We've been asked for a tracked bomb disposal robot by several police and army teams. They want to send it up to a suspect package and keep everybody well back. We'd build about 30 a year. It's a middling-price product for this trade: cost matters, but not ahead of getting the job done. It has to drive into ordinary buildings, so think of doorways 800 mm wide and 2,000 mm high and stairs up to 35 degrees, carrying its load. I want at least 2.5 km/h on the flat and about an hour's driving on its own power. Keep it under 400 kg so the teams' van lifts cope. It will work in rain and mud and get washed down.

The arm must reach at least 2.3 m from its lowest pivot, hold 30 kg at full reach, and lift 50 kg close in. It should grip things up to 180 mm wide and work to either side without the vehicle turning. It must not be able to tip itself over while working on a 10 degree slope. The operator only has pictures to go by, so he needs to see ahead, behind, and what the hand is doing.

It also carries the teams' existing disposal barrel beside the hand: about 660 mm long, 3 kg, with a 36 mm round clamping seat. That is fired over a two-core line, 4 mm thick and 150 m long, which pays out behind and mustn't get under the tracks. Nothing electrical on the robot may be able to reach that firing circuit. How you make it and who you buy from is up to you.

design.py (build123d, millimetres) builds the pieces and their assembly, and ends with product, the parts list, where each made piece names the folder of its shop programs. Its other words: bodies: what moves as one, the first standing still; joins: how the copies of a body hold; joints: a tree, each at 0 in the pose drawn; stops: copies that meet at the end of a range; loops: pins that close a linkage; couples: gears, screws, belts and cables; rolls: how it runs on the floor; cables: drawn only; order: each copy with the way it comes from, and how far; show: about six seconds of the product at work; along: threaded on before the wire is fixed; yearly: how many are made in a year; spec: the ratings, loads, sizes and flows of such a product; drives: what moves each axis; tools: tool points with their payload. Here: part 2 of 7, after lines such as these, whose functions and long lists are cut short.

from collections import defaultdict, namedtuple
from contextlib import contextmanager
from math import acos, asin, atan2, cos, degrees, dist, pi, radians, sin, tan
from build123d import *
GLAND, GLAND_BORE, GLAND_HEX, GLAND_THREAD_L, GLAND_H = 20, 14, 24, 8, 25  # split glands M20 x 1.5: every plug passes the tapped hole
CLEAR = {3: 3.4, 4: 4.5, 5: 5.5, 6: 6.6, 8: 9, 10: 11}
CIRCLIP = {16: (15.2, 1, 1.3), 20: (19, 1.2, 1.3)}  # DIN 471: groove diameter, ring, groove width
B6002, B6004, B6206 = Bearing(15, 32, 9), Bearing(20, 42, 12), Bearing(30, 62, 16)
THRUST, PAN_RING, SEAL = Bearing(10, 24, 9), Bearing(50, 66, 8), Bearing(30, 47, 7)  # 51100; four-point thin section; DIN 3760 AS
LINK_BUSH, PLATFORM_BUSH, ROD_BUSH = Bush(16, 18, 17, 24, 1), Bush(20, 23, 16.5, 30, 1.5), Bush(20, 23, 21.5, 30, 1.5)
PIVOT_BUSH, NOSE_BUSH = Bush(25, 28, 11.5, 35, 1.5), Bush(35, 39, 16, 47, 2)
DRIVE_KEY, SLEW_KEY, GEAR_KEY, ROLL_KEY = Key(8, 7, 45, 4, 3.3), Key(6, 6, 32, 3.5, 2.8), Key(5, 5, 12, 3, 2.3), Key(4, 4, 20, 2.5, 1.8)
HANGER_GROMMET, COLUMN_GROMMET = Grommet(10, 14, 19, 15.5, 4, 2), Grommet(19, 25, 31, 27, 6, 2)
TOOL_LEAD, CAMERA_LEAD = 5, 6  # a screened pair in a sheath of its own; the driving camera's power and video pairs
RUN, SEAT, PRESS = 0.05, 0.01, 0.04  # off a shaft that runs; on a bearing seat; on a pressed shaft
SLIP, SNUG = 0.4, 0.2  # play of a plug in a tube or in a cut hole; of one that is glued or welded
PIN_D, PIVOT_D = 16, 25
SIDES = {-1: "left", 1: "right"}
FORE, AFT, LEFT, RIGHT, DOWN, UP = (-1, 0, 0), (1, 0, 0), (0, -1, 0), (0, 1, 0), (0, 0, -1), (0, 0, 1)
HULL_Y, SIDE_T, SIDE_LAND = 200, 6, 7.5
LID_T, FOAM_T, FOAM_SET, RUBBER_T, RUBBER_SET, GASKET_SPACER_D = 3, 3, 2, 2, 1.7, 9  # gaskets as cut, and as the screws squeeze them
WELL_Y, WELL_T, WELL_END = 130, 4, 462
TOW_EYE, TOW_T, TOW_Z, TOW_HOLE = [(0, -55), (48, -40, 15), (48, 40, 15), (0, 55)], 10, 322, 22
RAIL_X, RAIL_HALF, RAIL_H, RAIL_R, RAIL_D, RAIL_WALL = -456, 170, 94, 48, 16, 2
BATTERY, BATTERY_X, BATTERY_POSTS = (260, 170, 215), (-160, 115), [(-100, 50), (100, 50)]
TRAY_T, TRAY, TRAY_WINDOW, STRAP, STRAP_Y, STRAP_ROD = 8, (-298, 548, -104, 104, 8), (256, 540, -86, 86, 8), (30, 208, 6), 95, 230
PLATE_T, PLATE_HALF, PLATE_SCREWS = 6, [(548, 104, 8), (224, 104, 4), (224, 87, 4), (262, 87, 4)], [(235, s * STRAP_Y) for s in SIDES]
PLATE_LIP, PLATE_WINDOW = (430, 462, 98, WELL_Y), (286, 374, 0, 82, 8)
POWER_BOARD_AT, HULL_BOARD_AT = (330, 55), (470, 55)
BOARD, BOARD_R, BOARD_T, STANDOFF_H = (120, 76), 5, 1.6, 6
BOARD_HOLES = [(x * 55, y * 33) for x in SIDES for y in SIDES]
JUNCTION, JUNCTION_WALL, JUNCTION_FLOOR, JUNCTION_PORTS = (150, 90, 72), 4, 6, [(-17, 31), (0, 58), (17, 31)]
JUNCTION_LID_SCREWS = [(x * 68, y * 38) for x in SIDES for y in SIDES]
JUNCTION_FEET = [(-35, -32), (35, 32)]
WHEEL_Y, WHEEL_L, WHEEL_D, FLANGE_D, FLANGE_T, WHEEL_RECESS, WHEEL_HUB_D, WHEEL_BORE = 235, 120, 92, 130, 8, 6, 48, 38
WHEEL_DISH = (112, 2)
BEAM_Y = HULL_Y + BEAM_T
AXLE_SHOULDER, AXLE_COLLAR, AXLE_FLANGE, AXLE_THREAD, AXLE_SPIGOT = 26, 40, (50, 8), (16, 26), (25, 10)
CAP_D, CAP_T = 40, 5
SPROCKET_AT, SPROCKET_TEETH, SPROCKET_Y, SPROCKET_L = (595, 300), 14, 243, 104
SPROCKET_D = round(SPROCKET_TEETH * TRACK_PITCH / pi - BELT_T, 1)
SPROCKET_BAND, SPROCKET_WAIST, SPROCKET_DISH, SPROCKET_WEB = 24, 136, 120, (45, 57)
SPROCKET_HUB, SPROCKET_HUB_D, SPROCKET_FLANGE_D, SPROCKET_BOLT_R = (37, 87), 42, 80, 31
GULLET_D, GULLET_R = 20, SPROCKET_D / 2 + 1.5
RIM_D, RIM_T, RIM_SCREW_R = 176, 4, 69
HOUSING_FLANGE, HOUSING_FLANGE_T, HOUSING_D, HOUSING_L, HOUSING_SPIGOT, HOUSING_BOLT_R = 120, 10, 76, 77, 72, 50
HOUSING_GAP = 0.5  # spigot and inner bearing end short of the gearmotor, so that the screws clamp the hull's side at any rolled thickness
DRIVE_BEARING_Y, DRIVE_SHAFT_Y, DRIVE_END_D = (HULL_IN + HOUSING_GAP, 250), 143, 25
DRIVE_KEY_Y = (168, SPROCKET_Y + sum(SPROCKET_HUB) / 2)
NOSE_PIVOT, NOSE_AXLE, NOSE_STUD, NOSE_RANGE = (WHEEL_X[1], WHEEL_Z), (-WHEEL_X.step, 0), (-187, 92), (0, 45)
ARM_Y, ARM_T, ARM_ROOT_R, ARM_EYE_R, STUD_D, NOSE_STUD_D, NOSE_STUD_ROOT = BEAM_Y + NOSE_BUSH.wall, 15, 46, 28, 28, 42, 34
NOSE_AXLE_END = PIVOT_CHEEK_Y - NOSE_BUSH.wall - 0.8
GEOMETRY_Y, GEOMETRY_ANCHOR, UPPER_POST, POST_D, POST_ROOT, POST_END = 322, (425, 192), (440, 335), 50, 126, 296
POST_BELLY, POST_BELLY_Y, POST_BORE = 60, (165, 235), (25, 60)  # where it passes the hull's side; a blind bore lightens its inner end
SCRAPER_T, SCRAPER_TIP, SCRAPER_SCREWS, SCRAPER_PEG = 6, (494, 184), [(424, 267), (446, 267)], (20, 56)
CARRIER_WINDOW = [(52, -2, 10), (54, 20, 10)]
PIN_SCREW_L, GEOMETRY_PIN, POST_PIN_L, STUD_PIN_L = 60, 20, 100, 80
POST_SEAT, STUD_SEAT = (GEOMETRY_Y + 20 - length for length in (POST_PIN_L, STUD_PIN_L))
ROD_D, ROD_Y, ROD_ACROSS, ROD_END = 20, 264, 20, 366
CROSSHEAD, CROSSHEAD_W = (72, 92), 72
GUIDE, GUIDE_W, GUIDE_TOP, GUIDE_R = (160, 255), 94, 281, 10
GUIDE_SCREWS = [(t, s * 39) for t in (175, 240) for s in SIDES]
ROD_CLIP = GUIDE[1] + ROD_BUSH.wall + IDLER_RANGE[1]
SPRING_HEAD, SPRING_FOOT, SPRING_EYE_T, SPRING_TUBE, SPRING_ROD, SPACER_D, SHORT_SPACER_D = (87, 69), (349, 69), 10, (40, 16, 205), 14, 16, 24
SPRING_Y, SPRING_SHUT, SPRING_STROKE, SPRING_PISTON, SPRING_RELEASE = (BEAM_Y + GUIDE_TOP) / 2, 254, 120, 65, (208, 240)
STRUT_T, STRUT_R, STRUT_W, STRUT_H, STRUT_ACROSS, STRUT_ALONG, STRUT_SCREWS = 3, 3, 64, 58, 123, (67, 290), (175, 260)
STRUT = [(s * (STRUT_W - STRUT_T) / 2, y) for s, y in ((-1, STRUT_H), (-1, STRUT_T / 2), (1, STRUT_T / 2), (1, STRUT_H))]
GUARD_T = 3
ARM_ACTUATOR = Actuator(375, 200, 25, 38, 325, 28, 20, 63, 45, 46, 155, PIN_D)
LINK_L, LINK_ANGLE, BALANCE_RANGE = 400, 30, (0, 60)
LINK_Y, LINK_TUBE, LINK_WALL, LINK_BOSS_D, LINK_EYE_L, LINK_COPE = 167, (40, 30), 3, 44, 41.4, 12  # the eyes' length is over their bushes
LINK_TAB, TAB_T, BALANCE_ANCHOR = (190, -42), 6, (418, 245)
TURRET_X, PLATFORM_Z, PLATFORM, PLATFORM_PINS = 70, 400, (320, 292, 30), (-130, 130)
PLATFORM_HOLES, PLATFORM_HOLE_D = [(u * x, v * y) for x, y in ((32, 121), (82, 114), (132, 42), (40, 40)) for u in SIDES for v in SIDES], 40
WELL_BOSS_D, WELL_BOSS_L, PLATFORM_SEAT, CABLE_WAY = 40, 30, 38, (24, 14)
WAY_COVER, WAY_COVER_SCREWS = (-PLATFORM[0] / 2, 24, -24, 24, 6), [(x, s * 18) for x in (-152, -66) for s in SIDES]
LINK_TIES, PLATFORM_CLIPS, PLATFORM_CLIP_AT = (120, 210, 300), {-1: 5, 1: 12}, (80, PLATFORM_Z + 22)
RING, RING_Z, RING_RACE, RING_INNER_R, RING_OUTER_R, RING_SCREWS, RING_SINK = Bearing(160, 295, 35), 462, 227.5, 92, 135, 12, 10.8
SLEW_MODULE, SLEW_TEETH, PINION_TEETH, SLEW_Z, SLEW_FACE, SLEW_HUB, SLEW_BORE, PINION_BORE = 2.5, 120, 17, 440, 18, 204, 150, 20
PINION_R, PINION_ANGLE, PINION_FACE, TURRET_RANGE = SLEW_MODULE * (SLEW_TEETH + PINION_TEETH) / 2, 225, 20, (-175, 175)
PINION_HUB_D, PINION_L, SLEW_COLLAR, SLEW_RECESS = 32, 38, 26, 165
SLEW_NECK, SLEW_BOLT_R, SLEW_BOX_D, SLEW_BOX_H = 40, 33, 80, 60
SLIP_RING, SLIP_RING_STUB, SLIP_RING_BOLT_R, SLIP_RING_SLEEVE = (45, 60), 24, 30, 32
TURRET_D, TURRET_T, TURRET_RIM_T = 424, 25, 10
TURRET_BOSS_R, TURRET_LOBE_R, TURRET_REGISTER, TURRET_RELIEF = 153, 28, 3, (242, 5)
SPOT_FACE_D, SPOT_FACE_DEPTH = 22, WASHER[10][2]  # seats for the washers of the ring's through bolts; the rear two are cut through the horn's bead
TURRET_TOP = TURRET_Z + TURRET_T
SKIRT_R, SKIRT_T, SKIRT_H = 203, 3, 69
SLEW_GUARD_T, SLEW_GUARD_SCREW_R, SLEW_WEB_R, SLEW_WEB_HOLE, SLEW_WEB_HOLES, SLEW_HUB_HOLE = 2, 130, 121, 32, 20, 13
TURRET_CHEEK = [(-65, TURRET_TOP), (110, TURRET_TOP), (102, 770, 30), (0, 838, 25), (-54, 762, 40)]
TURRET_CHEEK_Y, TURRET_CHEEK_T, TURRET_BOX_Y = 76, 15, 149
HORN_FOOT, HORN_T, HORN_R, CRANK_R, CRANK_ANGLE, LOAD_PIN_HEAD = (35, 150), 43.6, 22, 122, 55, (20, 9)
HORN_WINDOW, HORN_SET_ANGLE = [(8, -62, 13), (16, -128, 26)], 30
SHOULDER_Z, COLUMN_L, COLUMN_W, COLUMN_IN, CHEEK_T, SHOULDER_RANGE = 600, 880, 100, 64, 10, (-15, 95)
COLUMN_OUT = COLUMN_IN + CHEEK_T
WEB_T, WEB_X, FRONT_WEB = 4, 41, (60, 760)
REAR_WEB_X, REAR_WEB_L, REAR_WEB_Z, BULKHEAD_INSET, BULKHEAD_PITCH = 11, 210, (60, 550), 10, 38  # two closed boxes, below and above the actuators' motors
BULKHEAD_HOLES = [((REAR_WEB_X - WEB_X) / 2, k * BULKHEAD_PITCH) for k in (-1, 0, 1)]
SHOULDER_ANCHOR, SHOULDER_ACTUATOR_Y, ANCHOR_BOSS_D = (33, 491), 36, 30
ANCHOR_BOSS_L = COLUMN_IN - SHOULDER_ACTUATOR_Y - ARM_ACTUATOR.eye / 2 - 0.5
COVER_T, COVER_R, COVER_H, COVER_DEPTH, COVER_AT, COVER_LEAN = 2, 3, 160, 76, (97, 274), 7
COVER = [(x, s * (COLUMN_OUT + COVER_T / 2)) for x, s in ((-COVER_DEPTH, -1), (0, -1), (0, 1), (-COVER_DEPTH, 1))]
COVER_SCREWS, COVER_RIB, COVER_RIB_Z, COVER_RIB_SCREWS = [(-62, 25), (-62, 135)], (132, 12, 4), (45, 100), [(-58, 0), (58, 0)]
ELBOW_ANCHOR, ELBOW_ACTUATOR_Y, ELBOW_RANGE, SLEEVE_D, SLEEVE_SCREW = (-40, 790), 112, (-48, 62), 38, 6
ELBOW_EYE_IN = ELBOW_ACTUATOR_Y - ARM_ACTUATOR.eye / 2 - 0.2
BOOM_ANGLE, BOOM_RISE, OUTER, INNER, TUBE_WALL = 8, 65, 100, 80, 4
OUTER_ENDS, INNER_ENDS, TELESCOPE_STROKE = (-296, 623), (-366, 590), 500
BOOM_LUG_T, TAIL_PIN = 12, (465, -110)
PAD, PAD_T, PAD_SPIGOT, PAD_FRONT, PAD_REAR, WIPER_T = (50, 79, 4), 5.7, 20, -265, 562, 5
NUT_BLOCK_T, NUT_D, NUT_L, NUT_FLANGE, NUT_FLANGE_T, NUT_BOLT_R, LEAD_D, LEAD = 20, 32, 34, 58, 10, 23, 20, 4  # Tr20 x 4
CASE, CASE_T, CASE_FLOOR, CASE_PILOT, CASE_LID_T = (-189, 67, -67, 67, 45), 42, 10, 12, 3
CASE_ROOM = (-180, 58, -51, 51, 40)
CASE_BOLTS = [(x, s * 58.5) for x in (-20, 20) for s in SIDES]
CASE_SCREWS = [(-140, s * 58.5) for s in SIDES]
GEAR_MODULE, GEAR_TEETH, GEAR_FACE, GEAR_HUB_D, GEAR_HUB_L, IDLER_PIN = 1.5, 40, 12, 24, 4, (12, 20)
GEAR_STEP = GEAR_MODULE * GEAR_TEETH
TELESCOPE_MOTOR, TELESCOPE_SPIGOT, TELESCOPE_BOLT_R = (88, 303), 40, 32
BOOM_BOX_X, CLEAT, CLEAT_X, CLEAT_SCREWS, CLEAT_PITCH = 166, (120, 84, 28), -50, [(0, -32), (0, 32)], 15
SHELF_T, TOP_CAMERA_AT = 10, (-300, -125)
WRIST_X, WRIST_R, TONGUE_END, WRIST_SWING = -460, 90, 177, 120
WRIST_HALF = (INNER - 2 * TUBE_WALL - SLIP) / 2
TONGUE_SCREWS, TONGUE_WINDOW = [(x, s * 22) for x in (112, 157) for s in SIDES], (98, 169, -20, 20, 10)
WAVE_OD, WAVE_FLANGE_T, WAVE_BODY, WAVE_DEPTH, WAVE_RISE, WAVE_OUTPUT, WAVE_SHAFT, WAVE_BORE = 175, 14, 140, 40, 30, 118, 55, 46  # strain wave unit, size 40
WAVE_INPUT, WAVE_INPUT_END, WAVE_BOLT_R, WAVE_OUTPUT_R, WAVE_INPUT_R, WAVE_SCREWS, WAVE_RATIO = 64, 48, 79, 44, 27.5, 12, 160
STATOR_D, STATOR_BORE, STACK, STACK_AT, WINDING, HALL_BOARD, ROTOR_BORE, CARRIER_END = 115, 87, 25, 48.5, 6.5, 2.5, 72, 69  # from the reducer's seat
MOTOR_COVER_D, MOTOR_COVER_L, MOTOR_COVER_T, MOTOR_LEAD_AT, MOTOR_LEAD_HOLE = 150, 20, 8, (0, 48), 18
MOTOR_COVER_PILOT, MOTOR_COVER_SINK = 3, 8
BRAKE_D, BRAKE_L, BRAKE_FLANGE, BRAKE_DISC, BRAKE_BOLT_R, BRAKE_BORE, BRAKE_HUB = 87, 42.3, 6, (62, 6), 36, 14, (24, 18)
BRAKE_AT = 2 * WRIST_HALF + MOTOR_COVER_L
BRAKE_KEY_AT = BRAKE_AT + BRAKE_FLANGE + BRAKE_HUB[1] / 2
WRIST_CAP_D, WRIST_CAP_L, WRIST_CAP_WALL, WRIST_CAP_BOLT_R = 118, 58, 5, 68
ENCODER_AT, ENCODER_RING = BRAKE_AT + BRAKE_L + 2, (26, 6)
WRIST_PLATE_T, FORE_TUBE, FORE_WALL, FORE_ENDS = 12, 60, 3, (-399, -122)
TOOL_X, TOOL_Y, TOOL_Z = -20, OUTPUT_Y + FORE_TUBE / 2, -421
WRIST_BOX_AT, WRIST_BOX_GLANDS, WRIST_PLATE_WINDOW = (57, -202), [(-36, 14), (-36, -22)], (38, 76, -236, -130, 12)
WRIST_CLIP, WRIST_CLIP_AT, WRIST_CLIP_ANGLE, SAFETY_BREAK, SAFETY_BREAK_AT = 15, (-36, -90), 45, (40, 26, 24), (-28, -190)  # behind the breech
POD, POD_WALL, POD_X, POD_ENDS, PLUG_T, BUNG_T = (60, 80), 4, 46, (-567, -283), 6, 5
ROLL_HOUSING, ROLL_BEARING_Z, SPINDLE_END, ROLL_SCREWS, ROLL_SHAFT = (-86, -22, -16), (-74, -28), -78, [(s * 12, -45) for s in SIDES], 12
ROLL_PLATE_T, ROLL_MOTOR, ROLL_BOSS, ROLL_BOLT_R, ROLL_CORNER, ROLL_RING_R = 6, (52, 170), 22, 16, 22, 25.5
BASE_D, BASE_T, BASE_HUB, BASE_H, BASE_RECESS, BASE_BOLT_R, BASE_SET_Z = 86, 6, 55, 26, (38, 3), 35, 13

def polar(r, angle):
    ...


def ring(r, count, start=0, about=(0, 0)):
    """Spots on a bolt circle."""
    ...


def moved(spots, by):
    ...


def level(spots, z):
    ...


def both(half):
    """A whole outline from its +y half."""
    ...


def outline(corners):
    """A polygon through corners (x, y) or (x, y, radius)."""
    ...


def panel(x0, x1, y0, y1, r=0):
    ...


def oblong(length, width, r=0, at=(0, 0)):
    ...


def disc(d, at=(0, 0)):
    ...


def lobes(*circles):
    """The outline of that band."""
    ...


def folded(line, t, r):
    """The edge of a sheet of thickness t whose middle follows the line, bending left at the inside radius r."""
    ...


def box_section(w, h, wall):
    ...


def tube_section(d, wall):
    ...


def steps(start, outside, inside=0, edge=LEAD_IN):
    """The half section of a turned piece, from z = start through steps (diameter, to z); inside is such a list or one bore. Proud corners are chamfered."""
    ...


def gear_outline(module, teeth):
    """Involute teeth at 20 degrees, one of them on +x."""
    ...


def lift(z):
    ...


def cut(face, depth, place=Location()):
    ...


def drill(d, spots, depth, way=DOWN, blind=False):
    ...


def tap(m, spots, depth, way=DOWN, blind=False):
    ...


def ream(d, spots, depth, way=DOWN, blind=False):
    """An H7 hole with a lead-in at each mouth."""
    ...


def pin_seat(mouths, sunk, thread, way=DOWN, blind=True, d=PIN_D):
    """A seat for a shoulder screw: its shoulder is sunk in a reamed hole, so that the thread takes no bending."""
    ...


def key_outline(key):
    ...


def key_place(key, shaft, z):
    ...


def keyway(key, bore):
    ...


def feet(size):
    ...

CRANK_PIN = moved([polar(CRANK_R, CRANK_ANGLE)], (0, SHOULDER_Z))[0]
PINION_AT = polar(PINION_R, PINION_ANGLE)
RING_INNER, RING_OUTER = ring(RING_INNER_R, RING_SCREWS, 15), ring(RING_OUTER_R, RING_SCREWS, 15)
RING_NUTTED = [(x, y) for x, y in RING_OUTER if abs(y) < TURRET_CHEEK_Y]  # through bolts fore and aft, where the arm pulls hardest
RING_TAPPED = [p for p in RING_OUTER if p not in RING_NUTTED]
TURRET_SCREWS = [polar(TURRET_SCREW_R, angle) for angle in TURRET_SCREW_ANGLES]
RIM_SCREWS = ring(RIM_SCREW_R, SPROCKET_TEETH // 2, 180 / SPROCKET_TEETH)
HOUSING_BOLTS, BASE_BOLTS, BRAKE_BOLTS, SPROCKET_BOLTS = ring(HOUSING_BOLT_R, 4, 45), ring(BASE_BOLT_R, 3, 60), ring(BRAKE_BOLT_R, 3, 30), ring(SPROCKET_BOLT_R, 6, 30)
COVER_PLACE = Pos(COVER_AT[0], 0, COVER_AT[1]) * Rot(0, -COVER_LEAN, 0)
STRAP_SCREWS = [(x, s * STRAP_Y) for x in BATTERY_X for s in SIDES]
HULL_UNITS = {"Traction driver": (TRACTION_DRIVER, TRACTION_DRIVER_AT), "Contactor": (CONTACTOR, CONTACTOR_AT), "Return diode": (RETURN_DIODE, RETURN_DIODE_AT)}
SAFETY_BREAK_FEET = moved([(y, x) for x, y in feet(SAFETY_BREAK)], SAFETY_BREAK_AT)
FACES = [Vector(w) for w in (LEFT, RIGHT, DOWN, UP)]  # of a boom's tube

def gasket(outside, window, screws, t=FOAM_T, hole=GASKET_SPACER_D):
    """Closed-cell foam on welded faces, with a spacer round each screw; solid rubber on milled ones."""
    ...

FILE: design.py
def make_actuator_post():
    """It is welded through both the hull's side and the well wall. A 3 g bump's 14.6 kN give 102 MPa at the mouth of the pin's seat, and 85 at the weld."""
    with BuildPart() as post:
        revolve(steps(POST_ROOT - POST_END, [*zip((POST_D, POST_BELLY), (y - POST_END for y in POST_BELLY_Y)), (POST_D, 0)]))
        pin_seat([(0, 0, 0)], POST_END - POST_SEAT, 26, d=GEOMETRY_PIN)
        drill(POST_BORE[0], [(0, 0, POST_ROOT - POST_END)], POST_BORE[1], UP, blind=True)
    return post.part


def make_scraper_post():
    with BuildPart() as post:
        revolve(steps(HULL_Y - POST_END, [(STUD_D, 0)]))
        tap(10, [(0, 0, 0)], 22, blind=True)
    return post.part


def make_tow_eye():
    with BuildPart() as eye:
        extrude(outline(TOW_EYE), TOW_T)
        drill(TOW_HOLE, [(TOW_EYE[1][0] / 2, 0)], TOW_T)
    return eye.part


def hoop(half, height, r, section):
    """A bow that stands on z = 0 and spans y."""
    with BuildPart() as bow:
        with BuildLine(Plane.YZ):
            FilletPolyline((-half, 0), (-half, height), (half, height), (half, 0), radius=r)
        sweep(Pos(0, -half) * section)
    return bow.part


def make_front_rail():
    return hoop(RAIL_HALF, RAIL_H, RAIL_R, tube_section(RAIL_D, RAIL_WALL))


def make_battery_tray():
    with BuildPart() as tray:
        extrude(panel(*TRAY), TRAY_T)
        for x in BATTERY_X:
            cut(oblong(BATTERY[0] + 1, BATTERY[1] + 1, 4, (x, 0)), TRAY_T)
        cut(panel(*TRAY_WINDOW), TRAY_T)
        tap(6, STRAP_SCREWS, TRAY_T)
        tap(5, PLATE_SCREWS, TRAY_T)
    return tray.part


def make_battery_strap():
    with BuildPart() as strap:
        extrude(oblong(*STRAP[:2], 6), STRAP[2])
        drill(CLEAR[6], [(0, s * STRAP_Y) for s in SIDES], STRAP[2])
    return strap.part


def make_equipment_plate():
    with BuildPart() as plate:
        extrude(outline(both(PLATE_HALF)), PLATE_T)
        cut(panel(*PLATE_WINDOW), PLATE_T)
        drill(CLEAR[5], PLATE_SCREWS, PLATE_T)
        tap(5, [p for size, at in HULL_UNITS.values() for p in moved(feet(size), at)], PLATE_T)
        tap(3, moved(BOARD_HOLES, POWER_BOARD_AT) + moved(BOARD_HOLES, HULL_BOARD_AT), PLATE_T)
    return plate.part


def make_plate_lip():
    with BuildPart() as lip:
        extrude(panel(*PLATE_LIP), WELL_T)
    return lip.part


# ---- Running gear: round pieces have z outward from the hull
def make_road_wheel():
    dish, deep = WHEEL_DISH
    with BuildPart() as wheel:
        revolve(steps(0, [(FLANGE_D, FLANGE_T), (WHEEL_D, WHEEL_L - FLANGE_T), (FLANGE_D, WHEEL_L)], [(dish, deep), (WHEEL_HUB_D, WHEEL_L - deep), (dish, WHEEL_L)], edge=1))
    return wheel.part


def make_wheel_hub():
    """Knurled, so that it stays fast when the nylon round it swells in the wet."""
    seat = WHEEL_RECESS + B6004.width
    with BuildPart() as hub:
        revolve(steps(0, [(WHEEL_HUB_D + 2 * PRESS, WHEEL_L)], [(B6004.od - SEAT, seat), (WHEEL_BORE, WHEEL_L - seat), (B6004.od - SEAT, WHEEL_L)]))
    return hub.part


def axle(shank, tapped=True):
    """A stub axle: z = 0 at the wheel's inner face. shank: where it starts and its steps up to the collar."""
    start, *rows = shank
    end = WHEEL_L - WHEEL_RECESS
    with BuildPart() as stub:
        revolve(steps(start, [*rows, (AXLE_COLLAR, -0.5), (AXLE_SHOULDER, WHEEL_RECESS), (B6004.bore + SEAT, end)]))
        tap(10, [(0, 0, end)], 18, blind=True)
        if tapped:
            tap(10, [(0, 0, start)], 18, UP, blind=True)
    return stub.part


def make_wheel_axle():
    """Its nut draws the flange onto the beam with 60 kN, so that it stays down to 435 N m; a 3 g bump on one wheel pair gives 410."""
    (m, length), root, face = AXLE_THREAD, HULL_Y + 1 - WHEEL_Y, BEAM_Y - WHEEL_Y
    return axle([root - length, (m, root), (B6004.bore - RUN, face), (AXLE_FLANGE[0], face + AXLE_FLANGE[1])], tapped=False)


def make_short_axle():
    """It is welded round its collar, and in the hole behind its spigot; a 3 g bump on the nose wheel, 470 N m, puts 110 MPa into the two seams."""
    (d, length), face = AXLE_SPIGOT, ARM_Y + ARM_T - WHEEL_Y
    return axle([face - length, (d - RUN, face)], tapped=False)


def make_nose_axle():
    """The nose arm's pivot and the second wheel's stub in one; it is welded into the arm from both sides, flush."""
    return axle([NOSE_AXLE_END - WHEEL_Y, (NOSE_BUSH.bore - RUN, ARM_Y + ARM_T - WHEEL_Y)])


def make_end_cap():
    with BuildPart() as cap:
        revolve(steps(0, [(AXLE_SHOULDER, 1), (CAP_D, CAP_T)], CLEAR[10]))
    return cap.part


def make_sprocket():
    with BuildPart() as sprocket:
        revolve(steps(0, [(SPROCKET_D, SPROCKET_BAND), (SPROCKET_WAIST, SPROCKET_L - SPROCKET_BAND), (SPROCKET_D, SPROCKET_L)],
                      [(SPROCKET_DISH, SPROCKET_WEB[0]), (SPROCKET_HUB_D, SPROCKET_WEB[1]), (SPROCKET_DISH, SPROCKET_L)]))
        with BuildSketch():
            with PolarLocations(GULLET_R, SPROCKET_TEETH):
                Circle(GULLET_D / 2)
        extrude(amount=SPROCKET_L, mode=Mode.SUBTRACT)
        drill(CLEAR[8], level(SPROCKET_BOLTS, SPROCKET_WEB[1]), SPROCKET_WEB[1] - SPROCKET_WEB[0])
        tap(5, level(RIM_SCREWS, SPROCKET_L), 10, blind=True)
    return sprocket.part


def make_sprocket_hub():
    """Steel, for the key's flank bears 100 MPa each way at the peak torque."""
    start, end = SPROCKET_HUB
    with BuildPart() as hub:
        revolve(steps(start, [(SPROCKET_FLANGE_D, SPROCKET_WEB[0]), (SPROCKET_HUB_D - RUN, end)], DRIVE_END_D))
        cut(keyway(DRIVE_KEY, DRIVE_END_D), end)
        tap(8, level(SPROCKET_BOLTS, SPROCKET_WEB[0]), SPROCKET_WEB[0] - start)
    return hub.part


def make_sprocket_rim():
    with BuildPart() as rim:
        extrude(tube_section(RIM_D, (RIM_D - SPROCKET_DISH) / 2), RIM_T)
        drill(CLEAR[5], RIM_SCREWS, RIM_T)
    return rim.part


def make_drive_housing():  # its flange is bedded on the hull with sealant
    seat_end = DRIVE_BEARING_Y[1] + B6206.width - HULL_Y
    with BuildPart() as housing:
        revolve(steps(HOUSING_GAP - SIDE_T, [(HOUSING_SPIGOT, 0), (HOUSING_FLANGE, HOUSING_FLANGE_T), (HOUSING_D, HOUSING_L)], [(B6206.od - SEAT, seat_end), (SEAL.od, HOUSING_L)]))
        drill(CLEAR[8], HOUSING_BOLTS, HOUSING_FLANGE_T)
    return housing.part


def make_drive_shaft():
    inner, outer = DRIVE_BEARING_Y
    hub, end = SPROCKET_Y + SPROCKET_HUB[0], SPROCKET_Y + SPROCKET_HUB[1] - 0.5
    with BuildPart() as shaft:
        revolve(steps(DRIVE_SHAFT_Y, [(DRIVE_END_D - 0.02, inner), (B6206.bore + SEAT, inner + B6206.width), (37, outer), (B6206.bore + SEAT, hub), (DRIVE_END_D - 0.02, end)]))
        for z in DRIVE_KEY_Y:
            cut(key_outline(DRIVE_KEY), DRIVE_KEY.height, key_place(DRIVE_KEY, DRIVE_END_D, z))
        tap(10, [(0, 0, end)], 18, blind=True)
    return shaft.part


def make_nose_arm():
    """Quenched plate, for the actuator pushes 98 outside it: a 3 g bump bends it to 370 MPa, and 490 at the pivot's collar."""
    with BuildPart() as arm:
        extrude(lobes((0, 0, ARM_ROOT_R), (*NOSE_STUD, ARM_EYE_R), (*NOSE_AXLE, ARM_EYE_R)), ARM_T)
        ream(NOSE_BUSH.bore, [(0, 0)], ARM_T)
        ream(AXLE_SPIGOT[0], [NOSE_AXLE], ARM_T)
        drill(NOSE_STUD_ROOT + SLIP, [NOSE_STUD], ARM_T)
    return arm.part


def make_nose_stud():
    end = POST_END + SCRAPER_T
    with BuildPart() as stud:
        revolve(steps(ARM_Y - end, [(NOSE_STUD_ROOT, ARM_Y + ARM_T - end), (NOSE_STUD_D, 0)]))
        pin_seat([(0, 0, 0)], end - STUD_SEAT, 26, d=GEOMETRY_PIN)
    return stud.part


def make_scraper():
    with BuildPart() as scraper:
        extrude(lobes((*GEOMETRY_ANCHOR, 22), (*SCRAPER_SCREWS[1], 11), (*UPPER_POST, 20)), SCRAPER_T)
        drill(GEOMETRY_PIN + SLIP, [GEOMETRY_ANCHOR], SCRAPER_T)
        drill(CLEAR[10], [UPPER_POST], SCRAPER_T)
        tap(6, SCRAPER_SCREWS, SCRAPER_T)
    return scraper.part


def make_scraper_finger():
    with BuildPart() as finger:
        extrude(lobes((*SCRAPER_SCREWS[0], 10), (*SCRAPER_TIP, 11), (*SCRAPER_SCREWS[1], 10)), SCRAPER_T)
        drill(CLEAR[6], SCRAPER_SCREWS, SCRAPER_T)
        drill(CLEAR[8], [SCRAPER_TIP], SCRAPER_T)
    return finger.part


def make_scraper_peg():
    with BuildPart() as peg:
        revolve(steps(-SCRAPER_PEG[1], [(SCRAPER_PEG[0], 0)]))
        tap(8, [(0, 0, 0)], 14, blind=True)
    return peg.part


def make_idler_carrier():
    with BuildPart() as carrier:
        extrude(lobes((0, 0, ARM_EYE_R), (CROSSHEAD[0], -CROSSHEAD_W / 2 + 8, 6), (CROSSHEAD[1] + 2, -CROSSHEAD_W / 2 + 8, 6), (*SPRING_HEAD, 14)), ARM_T)
        cut(lobes(*CARRIER_WINDOW), ARM_T)
        ream(AXLE_SPIGOT[0], [(0, 0)], ARM_T)
        tap(8, [SPRING_HEAD], ARM_T)
    return carrier.part


def make_crosshead():
    with BuildPart() as head:
        extrude(outline([(-CROSSHEAD_W / 2, ARM_Y + ARM_T - ROD_Y), (CROSSHEAD_W / 2, ARM_Y + ARM_T - ROD_Y), (CROSSHEAD_W / 2, 17, 14), (-CROSSHEAD_W / 2, 17, 14)]), CROSSHEAD[1] - CROSSHEAD[0])
        ream(ROD_D, [(s * ROD_ACROSS, 0) for s in SIDES], CROSSHEAD[1] - CROSSHEAD[0])
    return head.part


def make_tensioner_rod():
    groove, _, width = CIRCLIP[ROD_D]
    with BuildPart() as rod:
        revolve(steps(CROSSHEAD[0], [(ROD_D + PRESS, CROSSHEAD[1]), (ROD_D - RUN, ROD_CLIP), (groove, ROD_CLIP + width), (ROD_D - RUN, ROD_END)]))
    return rod.part


def make_tensioner_guide():
    with BuildPart() as guide:
        extrude(lift(GUIDE[0]) * panel(-GUIDE_W / 2, GUIDE_W / 2, BEAM_Y - ROD_Y, GUIDE_TOP - ROD_Y), GUIDE[1] - GUIDE[0])
        fillet(guide.edges().filter_by(Axis.Y), GUIDE_R)
        cut(panel(-30, 30, BEAM_Y - ROD_Y, -20), GUIDE[1])
        ream(ROD_BUSH.od, [(s * ROD_ACROSS, 0, GUIDE[1]) for s in SIDES], GUIDE[1] - GUIDE[0])
        drill(CLEAR[8], [(n, GUIDE_TOP - ROD_Y, t) for t, n in GUIDE_SCREWS], GUIDE_TOP - BEAM_Y, LEFT)
    return guide.part


def sleeve(d, bore, length):
    with BuildPart() as tube:
        revolve(steps(0, [(d, length)], bore))
    return tube.part


def make_spring_spacer():
    return sleeve(SPACER_D, 8.2, SPRING_Y - SPRING_EYE_T / 2 - BEAM_Y)


def make_short_spring_spacer():
    return sleeve(SHORT_SPACER_D, 8.2, SPRING_Y - SPRING_EYE_T / 2 - ARM_Y - ARM_T)


def side_strut(s):
    """A channel along z, its top cut level with the track's upper run."""
    top, bottom = STRUT_ALONG
    low, high = s * (STRUT_W / 2 - STRUT_T - STRUT_R), s * STRUT_W / 2
    with BuildPart() as strut:
        extrude(lift(top + 8) * folded(STRUT, STRUT_T, STRUT_R), bottom - top - 8)
        cut(Plane.XZ * outline([(-low, top + 8), (low, top + STRUT_W), (high, top + STRUT_W), (high, top + 8)]), -STRUT_H)
        drill(CLEAR[8], [(0, STRUT_T, t) for t in STRUT_SCREWS], STRUT_T, LEFT)
    return strut.part


def make_left_strut():
    return side_strut(1)


def make_right_strut():
    return side_strut(-1)


def make_spring_guard():
    with BuildPart() as guard:
        extrude(lobes((*GUIDE_SCREWS[-1], 11), (272, 2, 8), (*SPRING_FOOT, 13), (364, 92, 8), (264, 89, 9)), GUARD_T)
        drill(CLEAR[8], [GUIDE_SCREWS[-1], SPRING_FOOT], GUARD_T)
    return guard.part


# ---- Balance linkage and turret
def make_balance_link():
    with BuildPart() as link:
        extrude(Plane.YZ.offset(LINK_COPE) * box_section(*LINK_TUBE, LINK_WALL), LINK_L - 2 * LINK_COPE)
        with Locations((0, 0), (LINK_L, 0)):
            Cylinder(LINK_BOSS_D / 2, LINK_EYE_L, mode=Mode.SUBTRACT)
    return link.part


def link_eye(bush):
    return sleeve(LINK_BOSS_D, bush.od, LINK_EYE_L - 2 * bush.wall)


def make_link_boss():
    return link_eye(LINK_BUSH)


def make_link_head():
    return link_eye(PLATFORM_BUSH)


def make_link_tab():
    with BuildPart() as tab:
        extrude(lobes((0, 0, 19), (35, 4 - LINK_TAB[1], 6), (-35, 4 - LINK_TAB[1], 6)), TAB_T)
        ream(PIN_D, [(0, 0)], TAB_T)
    return tab.part


def clipped_pin(half, middle=()):
    """A 16 mm pin with a circlip groove at half to each side; middle: steps between."""
    groove, _, width = CIRCLIP[PIN_D]
    d, end = PIN_D - RUN, half + width + 2.2
    with BuildPart() as pin:
        revolve(steps(-end, [(d, -half - width), (groove, -half), *middle, (d, half), (groove, half + width), (d, end)]))
    return pin.part


LINK_PIN_HALF, CRANK_PIN_HALF = LINK_TUBE[1] / 2 + TAB_T + 0.1, SHOULDER_ACTUATOR_Y + ARM_ACTUATOR.eye / 2 + 0.2
ANCHOR_PIN_HALF, CROSS_SHAFT_HALF = COLUMN_OUT + 0.1, ELBOW_ACTUATOR_Y + ARM_ACTUATOR.eye / 2 + 0.2


def make_link_pin():
    return clipped_pin(LINK_PIN_HALF)


def make_anchor_pin():
    return clipped_pin(ANCHOR_PIN_HALF)


def make_cross_shaft():
    return clipped_pin(CROSS_SHAFT_HALF, [(PIN_D - RUN, -ELBOW_EYE_IN), (PIVOT_D - RUN, ELBOW_EYE_IN)])


def make_platform():
    length, width, t = PLATFORM
    with BuildPart() as platform:
        extrude(oblong(length, width, 12), t)
        cut(lobes((0, 0, CABLE_WAY[0] / 2), (-length, 0, CABLE_WAY[0] / 2)), CABLE_WAY[1])
        drill(CLEAR[10], RING_INNER, t)
        drill(PLATFORM_HOLE_D, [(0, 0), *PLATFORM_HOLES], t)
        drill(17.5, level(RING_INNER, 0), RING_SINK, UP, blind=True)
        tap(4, level(ring(SLIP_RING_BOLT_R, 3, 60) + ring(SLEW_GUARD_SCREW_R, 4), t), 10, blind=True)
        tap(4, level(WAY_COVER_SCREWS, 0), 8, UP, blind=True)
        tap(5, [(-length / 2, s * PLATFORM_CLIP_AT[0], PLATFORM_CLIP_AT[1] - PLATFORM_Z) for s in SIDES], 10, AFT, blind=True)
        for s in SIDES:
            pin_seat([(x, s * width / 2, t / 2) for x in PLATFORM_PINS], PLATFORM_SEAT, 26, (0, -s, 0), d=PLATFORM_BUSH.bore)
    return platform.part


def make_cable_way_cover():
    with BuildPart() as cover:
        extrude(panel(*WAY_COVER), COVER_T)
        drill(CLEAR[4], WAY_COVER_SCREWS, COVER_T)
    return cover.part


def make_slew_guard():
    """It closes the turret's skirt from below, so that no finger reaches the gears."""
    with BuildPart() as guard:
        extrude(disc(2 * (SKIRT_R + SKIRT_T)), SLEW_GUARD_T)
        for x in PLATFORM_PINS:
            for s in SIDES:
                cut(oblong(LINK_BOSS_D, 80, 3, (x, s * (PLATFORM[1] / 2 + 39))), SLEW_GUARD_T)
        drill(SLEW_HUB + 2, [(0, 0)], SLEW_GUARD_T)
        drill(CLEAR[4], ring(SLEW_GUARD_SCREW_R, 4), SLEW_GUARD_T)
    return guard.part


def make_slew_gear():
    low, high = PLATFORM_Z + PLATFORM[2] - SLEW_Z, RING_Z - SLEW_Z
    with BuildPart() as gear:
        extrude(gear_outline(SLEW_MODULE, SLEW_TEETH), SLEW_FACE)
        cut(disc(SLEW_RECESS), SLEW_FACE)
        revolve(steps(low, [(SLEW_HUB, high), (RING.bore - RUN, high + 4)], [(SLEW_RECESS, high - 4), (SLEW_BORE, high + 4)]))
        drill(CLEAR[10], level(RING_INNER, high), high - low)
        drill(SLEW_WEB_HOLE, ring(SLEW_WEB_R, SLEW_WEB_HOLES), SLEW_FACE)
        drill(SLEW_HUB_HOLE, level(ring(RING_INNER_R, RING_SCREWS), high), high - low)
    return gear.part


def make_slew_pinion():
    with BuildPart() as pinion:
        extrude(gear_outline(SLEW_MODULE, PINION_TEETH), PINION_FACE)
        extrude(disc(PINION_HUB_D), PINION_L)
        ream(PINION_BORE, [(0, 0)], PINION_L)
        cut(keyway(SLEW_KEY, PINION_BORE), PINION_L)
    return pinion.part


def make_gear_washer():
    return sleeve(22, CLEAR[6], 3)


def make_turret_deck():
    """The ring's seat, its register and the motor's bore are cut in one set-up after welding; they fix the gears' centres."""
    relief, roof = TURRET_RELIEF
    with BuildPart() as deck:
        extrude(lift(TURRET_T - TURRET_RIM_T) * disc(TURRET_D), TURRET_RIM_T)
        extrude(lobes((0, 0, TURRET_BOSS_R), (*PINION_AT, TURRET_LOBE_R)), TURRET_T)
        cut(disc(RING.od + RUN), TURRET_REGISTER)
        cut(disc(relief), roof)
        tap(10, level(RING_TAPPED, TURRET_REGISTER), TURRET_T - TURRET_REGISTER, UP)
        drill(CLEAR[10], level(RING_NUTTED, TURRET_REGISTER), TURRET_T - TURRET_REGISTER, UP)
        drill(SPOT_FACE_D, level(RING_NUTTED, TURRET_T), SPOT_FACE_DEPTH, blind=True)
        ream(SLEW_NECK, level([PINION_AT], 0), TURRET_T, UP)
        drill(SLIP_RING_SLEEVE, [(0, 0, roof)], TURRET_T - roof, UP)
        tap(6, level(ring(SLEW_BOLT_R, 4, 0, PINION_AT), TURRET_T), 14, blind=True)
        tap(4, level(moved(JUNCTION_FEET, (0, TURRET_BOX_Y)), TURRET_T), 12, blind=True)
        tap(6, level(TURRET_SCREWS, TURRET_T), TURRET_RIM_T)
    return deck.part


def make_turret_skirt():
    with BuildPart() as skirt:
        extrude(tube_section(2 * (SKIRT_R + SKIRT_T), SKIRT_T), SKIRT_H)
    return skirt.part


def make_turret_cheek():
    with BuildPart() as cheek:
        extrude(Pos(0, -SHOULDER_Z) * outline(TURRET_CHEEK), TURRET_CHEEK_T)
        ream(PIVOT_D, [(0, 0)], TURRET_CHEEK_T)
        drill(PIN_D + 6, [polar(CRANK_R, CRANK_ANGLE)], TURRET_CHEEK_T)  # the crank pin goes in here
    return cheek.part


def make_turret_horn():
    with BuildPart() as horn:
        extrude(lobes(*[(x - CRANK_PIN[0], TURRET_TOP - CRANK_PIN[1], 0) for x in HORN_FOOT], (0, 0, HORN_R)), HORN_T)
        cut(lobes(*HORN_WINDOW), HORN_T)
        ream(PIN_D, [(0, 0)], HORN_T)
        tap(6, [(*polar(HORN_R, HORN_SET_ANGLE), HORN_T / 2)], HORN_R - PIN_D / 2 + 1, (*polar(-1, HORN_SET_ANGLE), 0))
    return horn.part


# ---- Upright boom
def make_column_cheek():
    half, (x, z) = COLUMN_W / 2, ELBOW_ANCHOR
    with BuildPart() as cheek:
        extrude(lobes((0, 0, half), (0, COLUMN_L, half), (x, z, 24), (-half - 40, z - 75, -40)), CHEEK_T)
        ream(PIVOT_BUSH.od, [(0, 0)], CHEEK_T)
        ream(PIVOT_D, [ELBOW_ANCHOR, (0, COLUMN_L)], CHEEK_T)
        ream(PIN_D, [SHOULDER_ANCHOR], CHEEK_T)
        tap(5, [tuple((COVER_PLACE * Pos(u, 0, v)).position)[::2] for u, v in COVER_SCREWS], CHEEK_T)
    return cheek.part


def column_web(length):
    with BuildPart() as web:
        extrude(panel(-COLUMN_IN, COLUMN_IN, 0, length), WEB_T)
    return web.part


def make_front_web():
    return column_web(FRONT_WEB[1] - FRONT_WEB[0])


def make_rear_web():
    return column_web(REAR_WEB_L)


def bulkhead(t, hole):
    """It keeps the end of a box square: the turret's 415 N m twist the column by 0.8 degrees, and put 60 MPa on the welds."""
    with BuildPart() as wall:
        extrude(panel(-WEB_X, REAR_WEB_X, -COLUMN_IN, COLUMN_IN, WEB_T + 2), t)
        drill(hole, BULKHEAD_HOLES, t)
    return wall.part


def make_cable_bulkhead():
    return bulkhead(COLUMN_GROMMET.panel, COLUMN_GROMMET.hole)


def make_upper_bulkhead():
    return bulkhead(WEB_T, 5)  # its holes vent and drain the box


def shaft_sleeve(length, d=SLEEVE_D, bore=PIVOT_D):
    """A welded boss, reamed in line with its fellow; a set screw keeps the shaft from turning."""
    with BuildPart() as tube:
        revolve(steps(0, [(d, length)]))
        ream(bore, [(0, 0)], length)
        tap(6, [(d / 2, 0, length - SLEEVE_SCREW)], (d - bore) / 2 + 1, FORE)
    return tube.part


def make_anchor_boss():
    return shaft_sleeve(ANCHOR_BOSS_L, ANCHOR_BOSS_D, PIN_D)


def make_column_cover():
    with BuildPart() as cover:
        extrude(folded(COVER, COVER_T, COVER_R), COVER_H)
        for s in SIDES:
            drill(CLEAR[5], [(x, s * (COLUMN_OUT + COVER_T), z) for x, z in COVER_SCREWS], COVER_T, (0, -s, 0))
        drill(CLEAR[4], [(COVER_T / 2, y, z) for y, _ in COVER_RIB_SCREWS for z in COVER_RIB_Z], COVER_T, FORE)
    return cover.part


def make_cover_rib():
    length, width, t = COVER_RIB
    with BuildPart() as rib:
        extrude(oblong(length, width, 3), t)
        tap(4, COVER_RIB_SCREWS, t)
    return rib.part


def pivot_pin(half):
    with BuildPart() as pin:
        revolve(steps(-half, [(PIVOT_D - RUN, half)], edge=1))
        for s in SIDES:
            tap(10, [(0, 0, s * half)], 18, (0, 0, -s), blind=True)
    return pin.part


SHOULDER_PIN_HALF, ELBOW_PIN_HALF = TURRET_CHEEK_Y + TURRET_CHEEK_T, COLUMN_OUT


def make_shoulder_pin():
    return pivot_pin(SHOULDER_PIN_HALF)


def make_elbow_pin():
    return pivot_pin(ELBOW_PIN_HALF)


def make_column_sleeve():
    return shaft_sleeve(ELBOW_EYE_IN - COLUMN_OUT)

def make_tail_sleeve():
    return shaft_sleeve(ELBOW_EYE_IN - OUTER / 2 - BOOM_LUG_T)


# ---- Telescopic boom
def make_outer_tube():
    with BuildPart() as tube:
        extrude(Plane.YZ.offset(OUTER_ENDS[0]) * box_section(OUTER, OUTER, TUBE_WALL), OUTER_ENDS[1] - OUTER_ENDS[0])
        for way in FACES:
            ream(PAD_SPIGOT, [Vector(PAD_FRONT, 0, 0) + way * OUTER / 2], TUBE_WALL, -way)
        tap(4, [(BOOM_BOX_X + x, -OUTER / 2, z) for x, z in JUNCTION_FEET], TUBE_WALL, RIGHT)
        tap(4, level(moved(CLEAT_SCREWS, (CLEAT_X, 0)), OUTER / 2), TUBE_WALL)
    return tube.part


def make_inner_tube():
    with BuildPart() as tube:
        extrude(Plane.YZ.offset(INNER_ENDS[0]) * box_section(INNER, INNER, TUBE_WALL), INNER_ENDS[1] - INNER_ENDS[0])
        for way in FACES:
            ream(PAD_SPIGOT, [Vector(PAD_REAR, 0, 0) + way * INNER / 2], TUBE_WALL, -way)
        for s in SIDES:
            drill(CLEAR[6], level(moved(TONGUE_SCREWS, (WRIST_X, 0)), s * INNER / 2), TUBE_WALL, (0, 0, -s))
    return tube.part


def boom_lug(drop, eye, half, bore):
    with BuildPart() as lug:
        extrude(lobes((0, 0, eye), (half, drop, 8), (-half, drop, 8)), BOOM_LUG_T)
        ream(bore, [(0, 0)], BOOM_LUG_T)
    return lug.part


def make_elbow_lug():
    """Lugs and cheeks are welded against a spacer jig, and their bores are then cut in line."""
    return boom_lug(BOOM_RISE + 25, 30, 80, PIVOT_BUSH.od)


def make_tail_lug():
    return boom_lug(-TAIL_PIN[1] - 20, 23, 55, PIVOT_D)


def make_boom_flange():
    with BuildPart() as flange:
        extrude(panel(-CASE[1], *CASE[1:]), CASE_FLOOR)
        cut(oblong(OUTER + SNUG, OUTER + SNUG, TUBE_WALL), CASE_FLOOR)
        tap(6, CASE_BOLTS, CASE_FLOOR)
        cut(lobes((-GEAR_STEP - 20, 0, 6), (0, 0, 6)), CASE_FLOOR)  # clears the idler gear's screw
    return flange.part


def make_camera_shelf():
    with BuildPart() as shelf:
        edge = -TOP_CAMERA_AT[1] - OUTER / 2 - 8
        extrude(lobes((0, 0, BASE_D / 2 + 3), (165, edge, 8), (105, edge, 8)), SHELF_T)
        tap(5, BASE_BOLTS, SHELF_T)
    return shelf.part


def make_slide_pad():
    """As wide as the inner tube, so that its load goes into the tubes' corners."""
    with BuildPart() as pad:
        extrude(oblong(*PAD), PAD_T)
        extrude(disc(PAD_SPIGOT + 2 * PRESS), 0.2 - TUBE_WALL)
    return pad.part


def make_boom_wiper():
    with BuildPart() as wiper:
        extrude(oblong(*[OUTER - 2 * TUBE_WALL] * 2), WIPER_T)
        cut(oblong(INNER - 1, INNER - 1, TUBE_WALL), WIPER_T)
    return wiper.part


def make_bearing_spacer():
    """It stands between the lead screw's inner rings, so that the end screw's squeeze passes no ball."""
    return sleeve(LEAD_D, B6002.bore + 0.2, CASE_FLOOR + CASE_PILOT - 2 * B6002.width)


def make_nut_block():
    with BuildPart() as block:
        extrude(oblong(*[INNER - 2 * TUBE_WALL - SNUG] * 2, 2), NUT_BLOCK_T)
        drill(NUT_D + SLIP, [(0, 0)], NUT_BLOCK_T)
        tap(5, ring(NUT_BOLT_R, 4, 45), NUT_BLOCK_T)
    return block.part


def make_gear_case():
    motor = (-2 * GEAR_STEP, 0)
    with BuildPart() as case:
        extrude(panel(*CASE), CASE_T)
        extrude(oblong(*[OUTER - 2 * TUBE_WALL - SLIP] * 2, 4), -CASE_PILOT)
        cut(panel(*CASE_ROOM), CASE_T, lift(CASE_FLOOR))
        ream(B6002.od - SEAT, [(0, 0, CASE_FLOOR)], B6002.width, blind=True)
        ream(B6002.od - SEAT, [(0, 0, -CASE_PILOT)], B6002.width, UP, blind=True)
        drill(25, [(0, 0, CASE_FLOOR)], CASE_FLOOR + CASE_PILOT)
        ream(TELESCOPE_SPIGOT, [motor], CASE_FLOOR)
        drill(CLEAR[6], ring(TELESCOPE_BOLT_R, 4, 45, motor), CASE_FLOOR)
        tap(10, [(-GEAR_STEP, 0)], CASE_FLOOR)
        drill(CLEAR[6], CASE_BOLTS, CASE_T)
        tap(6, level(CASE_SCREWS, CASE_T), 15, blind=True)
    return case.part


def make_gear_case_cover():
    with BuildPart() as cover:
        extrude(panel(*CASE), CASE_LID_T)
        drill(CLEAR[6], CASE_BOLTS + CASE_SCREWS, CASE_LID_T)
    return cover.part


def make_telescope_gear():
    with BuildPart() as gear:
        extrude(lift(GEAR_HUB_L) * gear_outline(GEAR_MODULE, GEAR_TEETH), GEAR_FACE)
        revolve(steps(0, [(20.4, 1), (GEAR_HUB_D, GEAR_HUB_L)], edge=0))
        ream(B6002.bore, [(0, 0)], GEAR_HUB_L + GEAR_FACE)
        cut(keyway(GEAR_KEY, B6002.bore), GEAR_HUB_L + GEAR_FACE)
    return gear.part


def make_idler_gear():
    with BuildPart() as gear:
        extrude(lift(GEAR_HUB_L) * gear_outline(GEAR_MODULE, GEAR_TEETH), GEAR_FACE)
        extrude(disc(GEAR_HUB_D), IDLER_PIN[1] - SLIP)
        ream(IDLER_PIN[0] + 0.1, [(0, 0)], IDLER_PIN[1] - SLIP)
    return gear.part


def make_cable_cleat():
    length, width, height = CLEAT
    with BuildPart() as cleat:
        extrude(oblong(length, width, 6), height)
        for x in (-44, -22, 22, 44):  # grooves between the ribs
            cut(oblong(10, width, at=(x, 0)), -8, lift(height))
        for y, r in ((-CLEAT_PITCH, 7), (0, TOOL_LEAD / 2), (CLEAT_PITCH, 7)):  # cable ways
            extrude(Plane.YZ * lobes((y, 0, r), (y, 7, r)), length, both=True, mode=Mode.SUBTRACT)
        drill(CLEAR[4], CLEAT_SCREWS, height)
        drill(9, level(CLEAT_SCREWS, height), height - 7, blind=True)
    return cleat.part


def junction_room():
    x, y = (size / 2 - JUNCTION_WALL for size in JUNCTION[:2])
    return outline(both([(x, y - 13, 10), (x - 13, y, 10), (13 - x, y, 10), (-x, y - 13, 10)]))


def make_junction_box():
    length, width, height = JUNCTION
    with BuildPart() as box:
        extrude(oblong(length, width, 7), height)
        cut(junction_room(), height, lift(JUNCTION_FLOOR))
        tap(4, level(JUNCTION_LID_SCREWS, height), 10, blind=True)
        tap(3, BOARD_HOLES, JUNCTION_FLOOR)
        drill(CLEAR[4], JUNCTION_FEET, JUNCTION_FLOOR)
        for s in SIDES:
            tap(GLAND, [(s * length / 2, y, z) for y, z in JUNCTION_PORTS], JUNCTION_WALL + 1, (-s, 0, 0))
    return box.part


def make_junction_gasket():
    return gasket(oblong(*JUNCTION[:2], 7), junction_room(), JUNCTION_LID_SCREWS, RUBBER_T, CLEAR[4])


def junction_lid(glands=()):
    with BuildPart() as lid:
        extrude(oblong(*JUNCTION[:2], 7), LID_T)
        drill(CLEAR[4], JUNCTION_LID_SCREWS, LID_T)
        if glands:
            drill(GLAND + SLIP, glands, LID_T)
    return lid.part


def make_junction_lid():
    return junction_lid()


def make_wrist_box_lid():
    """The trunk and the wrist motor's lead leave sideways through it, out of the inner tube's sweep."""
    return junction_lid(WRIST_BOX_GLANDS)


def circuit_board():
    with BuildPart() as board:
        extrude(oblong(*BOARD, BOARD_R), BOARD_T)
        drill(3.2, BOARD_HOLES, BOARD_T)
    return board.part


def make_joint_driver_board():
    return circuit_board()


def make_power_board():
    return circuit_board()


def make_controller_board():
    return circuit_board()


# ---- Wrist: z runs from the reducer's seat to the robot's right
def make_wrist_body():
    width, neck = 2 * WRIST_HALF, 10
    x = ((WRIST_R + neck) ** 2 - (WRIST_HALF + neck) ** 2) ** 0.5
    with BuildPart() as body:
        extrude(lobes((0, 0, WRIST_R), (x, -WRIST_HALF - neck, -neck), (TONGUE_END - 3, 3 - WRIST_HALF, 3), (TONGUE_END - 3, WRIST_HALF - 3, 3), (x, WRIST_HALF + neck, -neck)), width)
        cut(panel(*TONGUE_WINDOW), width)
        cut(disc(WAVE_BODY + RUN), WAVE_DEPTH + 1)
        cut(disc(STATOR_D - 4), width)
        cut(disc(STATOR_D + RUN), width, lift(STACK_AT))
        tap(6, level(ring(WAVE_BOLT_R, WAVE_SCREWS), 0), 14, UP, blind=True)
        cut(disc(MOTOR_COVER_D + RUN), width, lift(width - MOTOR_COVER_PILOT))
        tap(5, level(ring(WRIST_CAP_BOLT_R, 4), width - MOTOR_COVER_PILOT), 12, blind=True)
        for s in SIDES:
            tap(6, [(u, s * WRIST_HALF, WRIST_HALF + v) for u, v in TONGUE_SCREWS], WRIST_HALF - TONGUE_WINDOW[3] + 0.5, (0, -s, 0))
    return body.part


def make_rotor_shaft():
    with BuildPart() as shaft:
        revolve(steps(WAVE_INPUT_END - 2, [(ROTOR_BORE + 4, STACK_AT), (ROTOR_BORE - RUN, CARRIER_END), (BRAKE_HUB[0] - 2, BRAKE_AT + BRAKE_FLANGE), (BRAKE_BORE - RUN, ENCODER_AT + ENCODER_RING[1])],
                      [(WAVE_INPUT + RUN, WAVE_INPUT_END), (0, ENCODER_AT + ENCODER_RING[1])]))
        drill(CLEAR[4], level(ring(WAVE_INPUT_R, 6), CARRIER_END), CARRIER_END - WAVE_INPUT_END)
        cut(key_outline(GEAR_KEY), GEAR_KEY.height, key_place(GEAR_KEY, BRAKE_BORE, BRAKE_KEY_AT))
    return shaft.part


def make_motor_cover():
    """It sits in the body's register on screws of its own, so brake and encoder stay centred and fast when the cap is off."""
    with BuildPart() as cover:
        revolve(steps(-MOTOR_COVER_PILOT, [(MOTOR_COVER_D, MOTOR_COVER_L)], [(STATOR_D + 1, MOTOR_COVER_L - MOTOR_COVER_T), (BRAKE_HUB[0] + 2, MOTOR_COVER_L)]))
        drill(MOTOR_LEAD_HOLE, [(*MOTOR_LEAD_AT, MOTOR_COVER_L)], MOTOR_COVER_T)
        drill(CLEAR[5], level(ring(WRIST_CAP_BOLT_R, 4), MOTOR_COVER_L), MOTOR_COVER_L + MOTOR_COVER_PILOT)
        drill(10, level(ring(WRIST_CAP_BOLT_R, 4), MOTOR_COVER_L), MOTOR_COVER_SINK, blind=True)
        tap(5, level(ring(WRIST_CAP_BOLT_R, 4, 45), MOTOR_COVER_L), 12, blind=True)
        tap(4, level(BRAKE_BOLTS, MOTOR_COVER_L), MOTOR_COVER_T)
    return cover.part


def make_wrist_cap():
    with BuildPart() as cap:
        revolve(steps(0, [(MOTOR_COVER_D, WRIST_CAP_WALL), (WRIST_CAP_D + 6, WRIST_CAP_L)], [(WRIST_CAP_D, WRIST_CAP_L - WRIST_CAP_WALL), (0, WRIST_CAP_L)], edge=1))
        drill(CLEAR[5], ring(WRIST_CAP_BOLT_R, 4, 45), WRIST_CAP_WALL)
        tap(GLAND, [(*MOTOR_LEAD_AT, WRIST_CAP_L)], WRIST_CAP_WALL)
    return cap.part


# ---- Forward section
def make_wrist_plate():
    front, back, low = TOOL_X - FORE_TUBE / 2 + 4, WRIST_BOX_AT[0] + JUNCTION[1] / 2 - 10, WRIST_BOX_AT[1] - 50
    with BuildPart() as plate:
        extrude(lobes((0, 0, WAVE_OUTPUT / 2 + 4), (front, low, 10), (back, low, 10), (back, FORE_ENDS[1] - 10, 10)), WRIST_PLATE_T)
        drill(WAVE_SHAFT + 6, [(0, 0)], WRIST_PLATE_T)
        cut(panel(*WRIST_PLATE_WINDOW), WRIST_PLATE_T)
        tap(5, [WRIST_CLIP_AT, *SAFETY_BREAK_FEET], WRIST_PLATE_T)
        drill(CLEAR[6], ring(WAVE_OUTPUT_R, WAVE_SCREWS), WRIST_PLATE_T)
        tap(4, moved([(y, x) for x, y in JUNCTION_FEET], WRIST_BOX_AT), WRIST_PLATE_T)
    return plate.part


POD_CLAMP_X = POD_X - POD[0] / 2
POD_CLAMP_Y = TOOL_Y + FORE_TUBE / 2


def make_forward_tube():
    with BuildPart() as tube:
        extrude(lift(FORE_ENDS[0]) * box_section(FORE_TUBE, FORE_TUBE, FORE_WALL), FORE_ENDS[1] - FORE_ENDS[0])
        for s in SIDES:
            drill(CLEAR[5], [(x, s * FORE_TUBE / 2, TOOL_Z - z) for x, z in ROLL_SCREWS], FORE_WALL, (0, -s, 0))
        drill(4, [(ROLL_CORNER, FORE_TUBE / 2, TOOL_Z - ROLL_HOUSING[0] + ROLL_PLATE_T + 2)], FORE_WALL, LEFT)  # drain
    return tube.part


def make_tube_bung():
    """It closes the forward tube's top round the roll motor's lead."""
    with BuildPart() as bung:
        extrude(oblong(*[FORE_TUBE - 2 * FORE_WALL + 1] * 2), BUNG_T)
        drill(5, [(0, 0)], BUNG_T)
    return bung.part
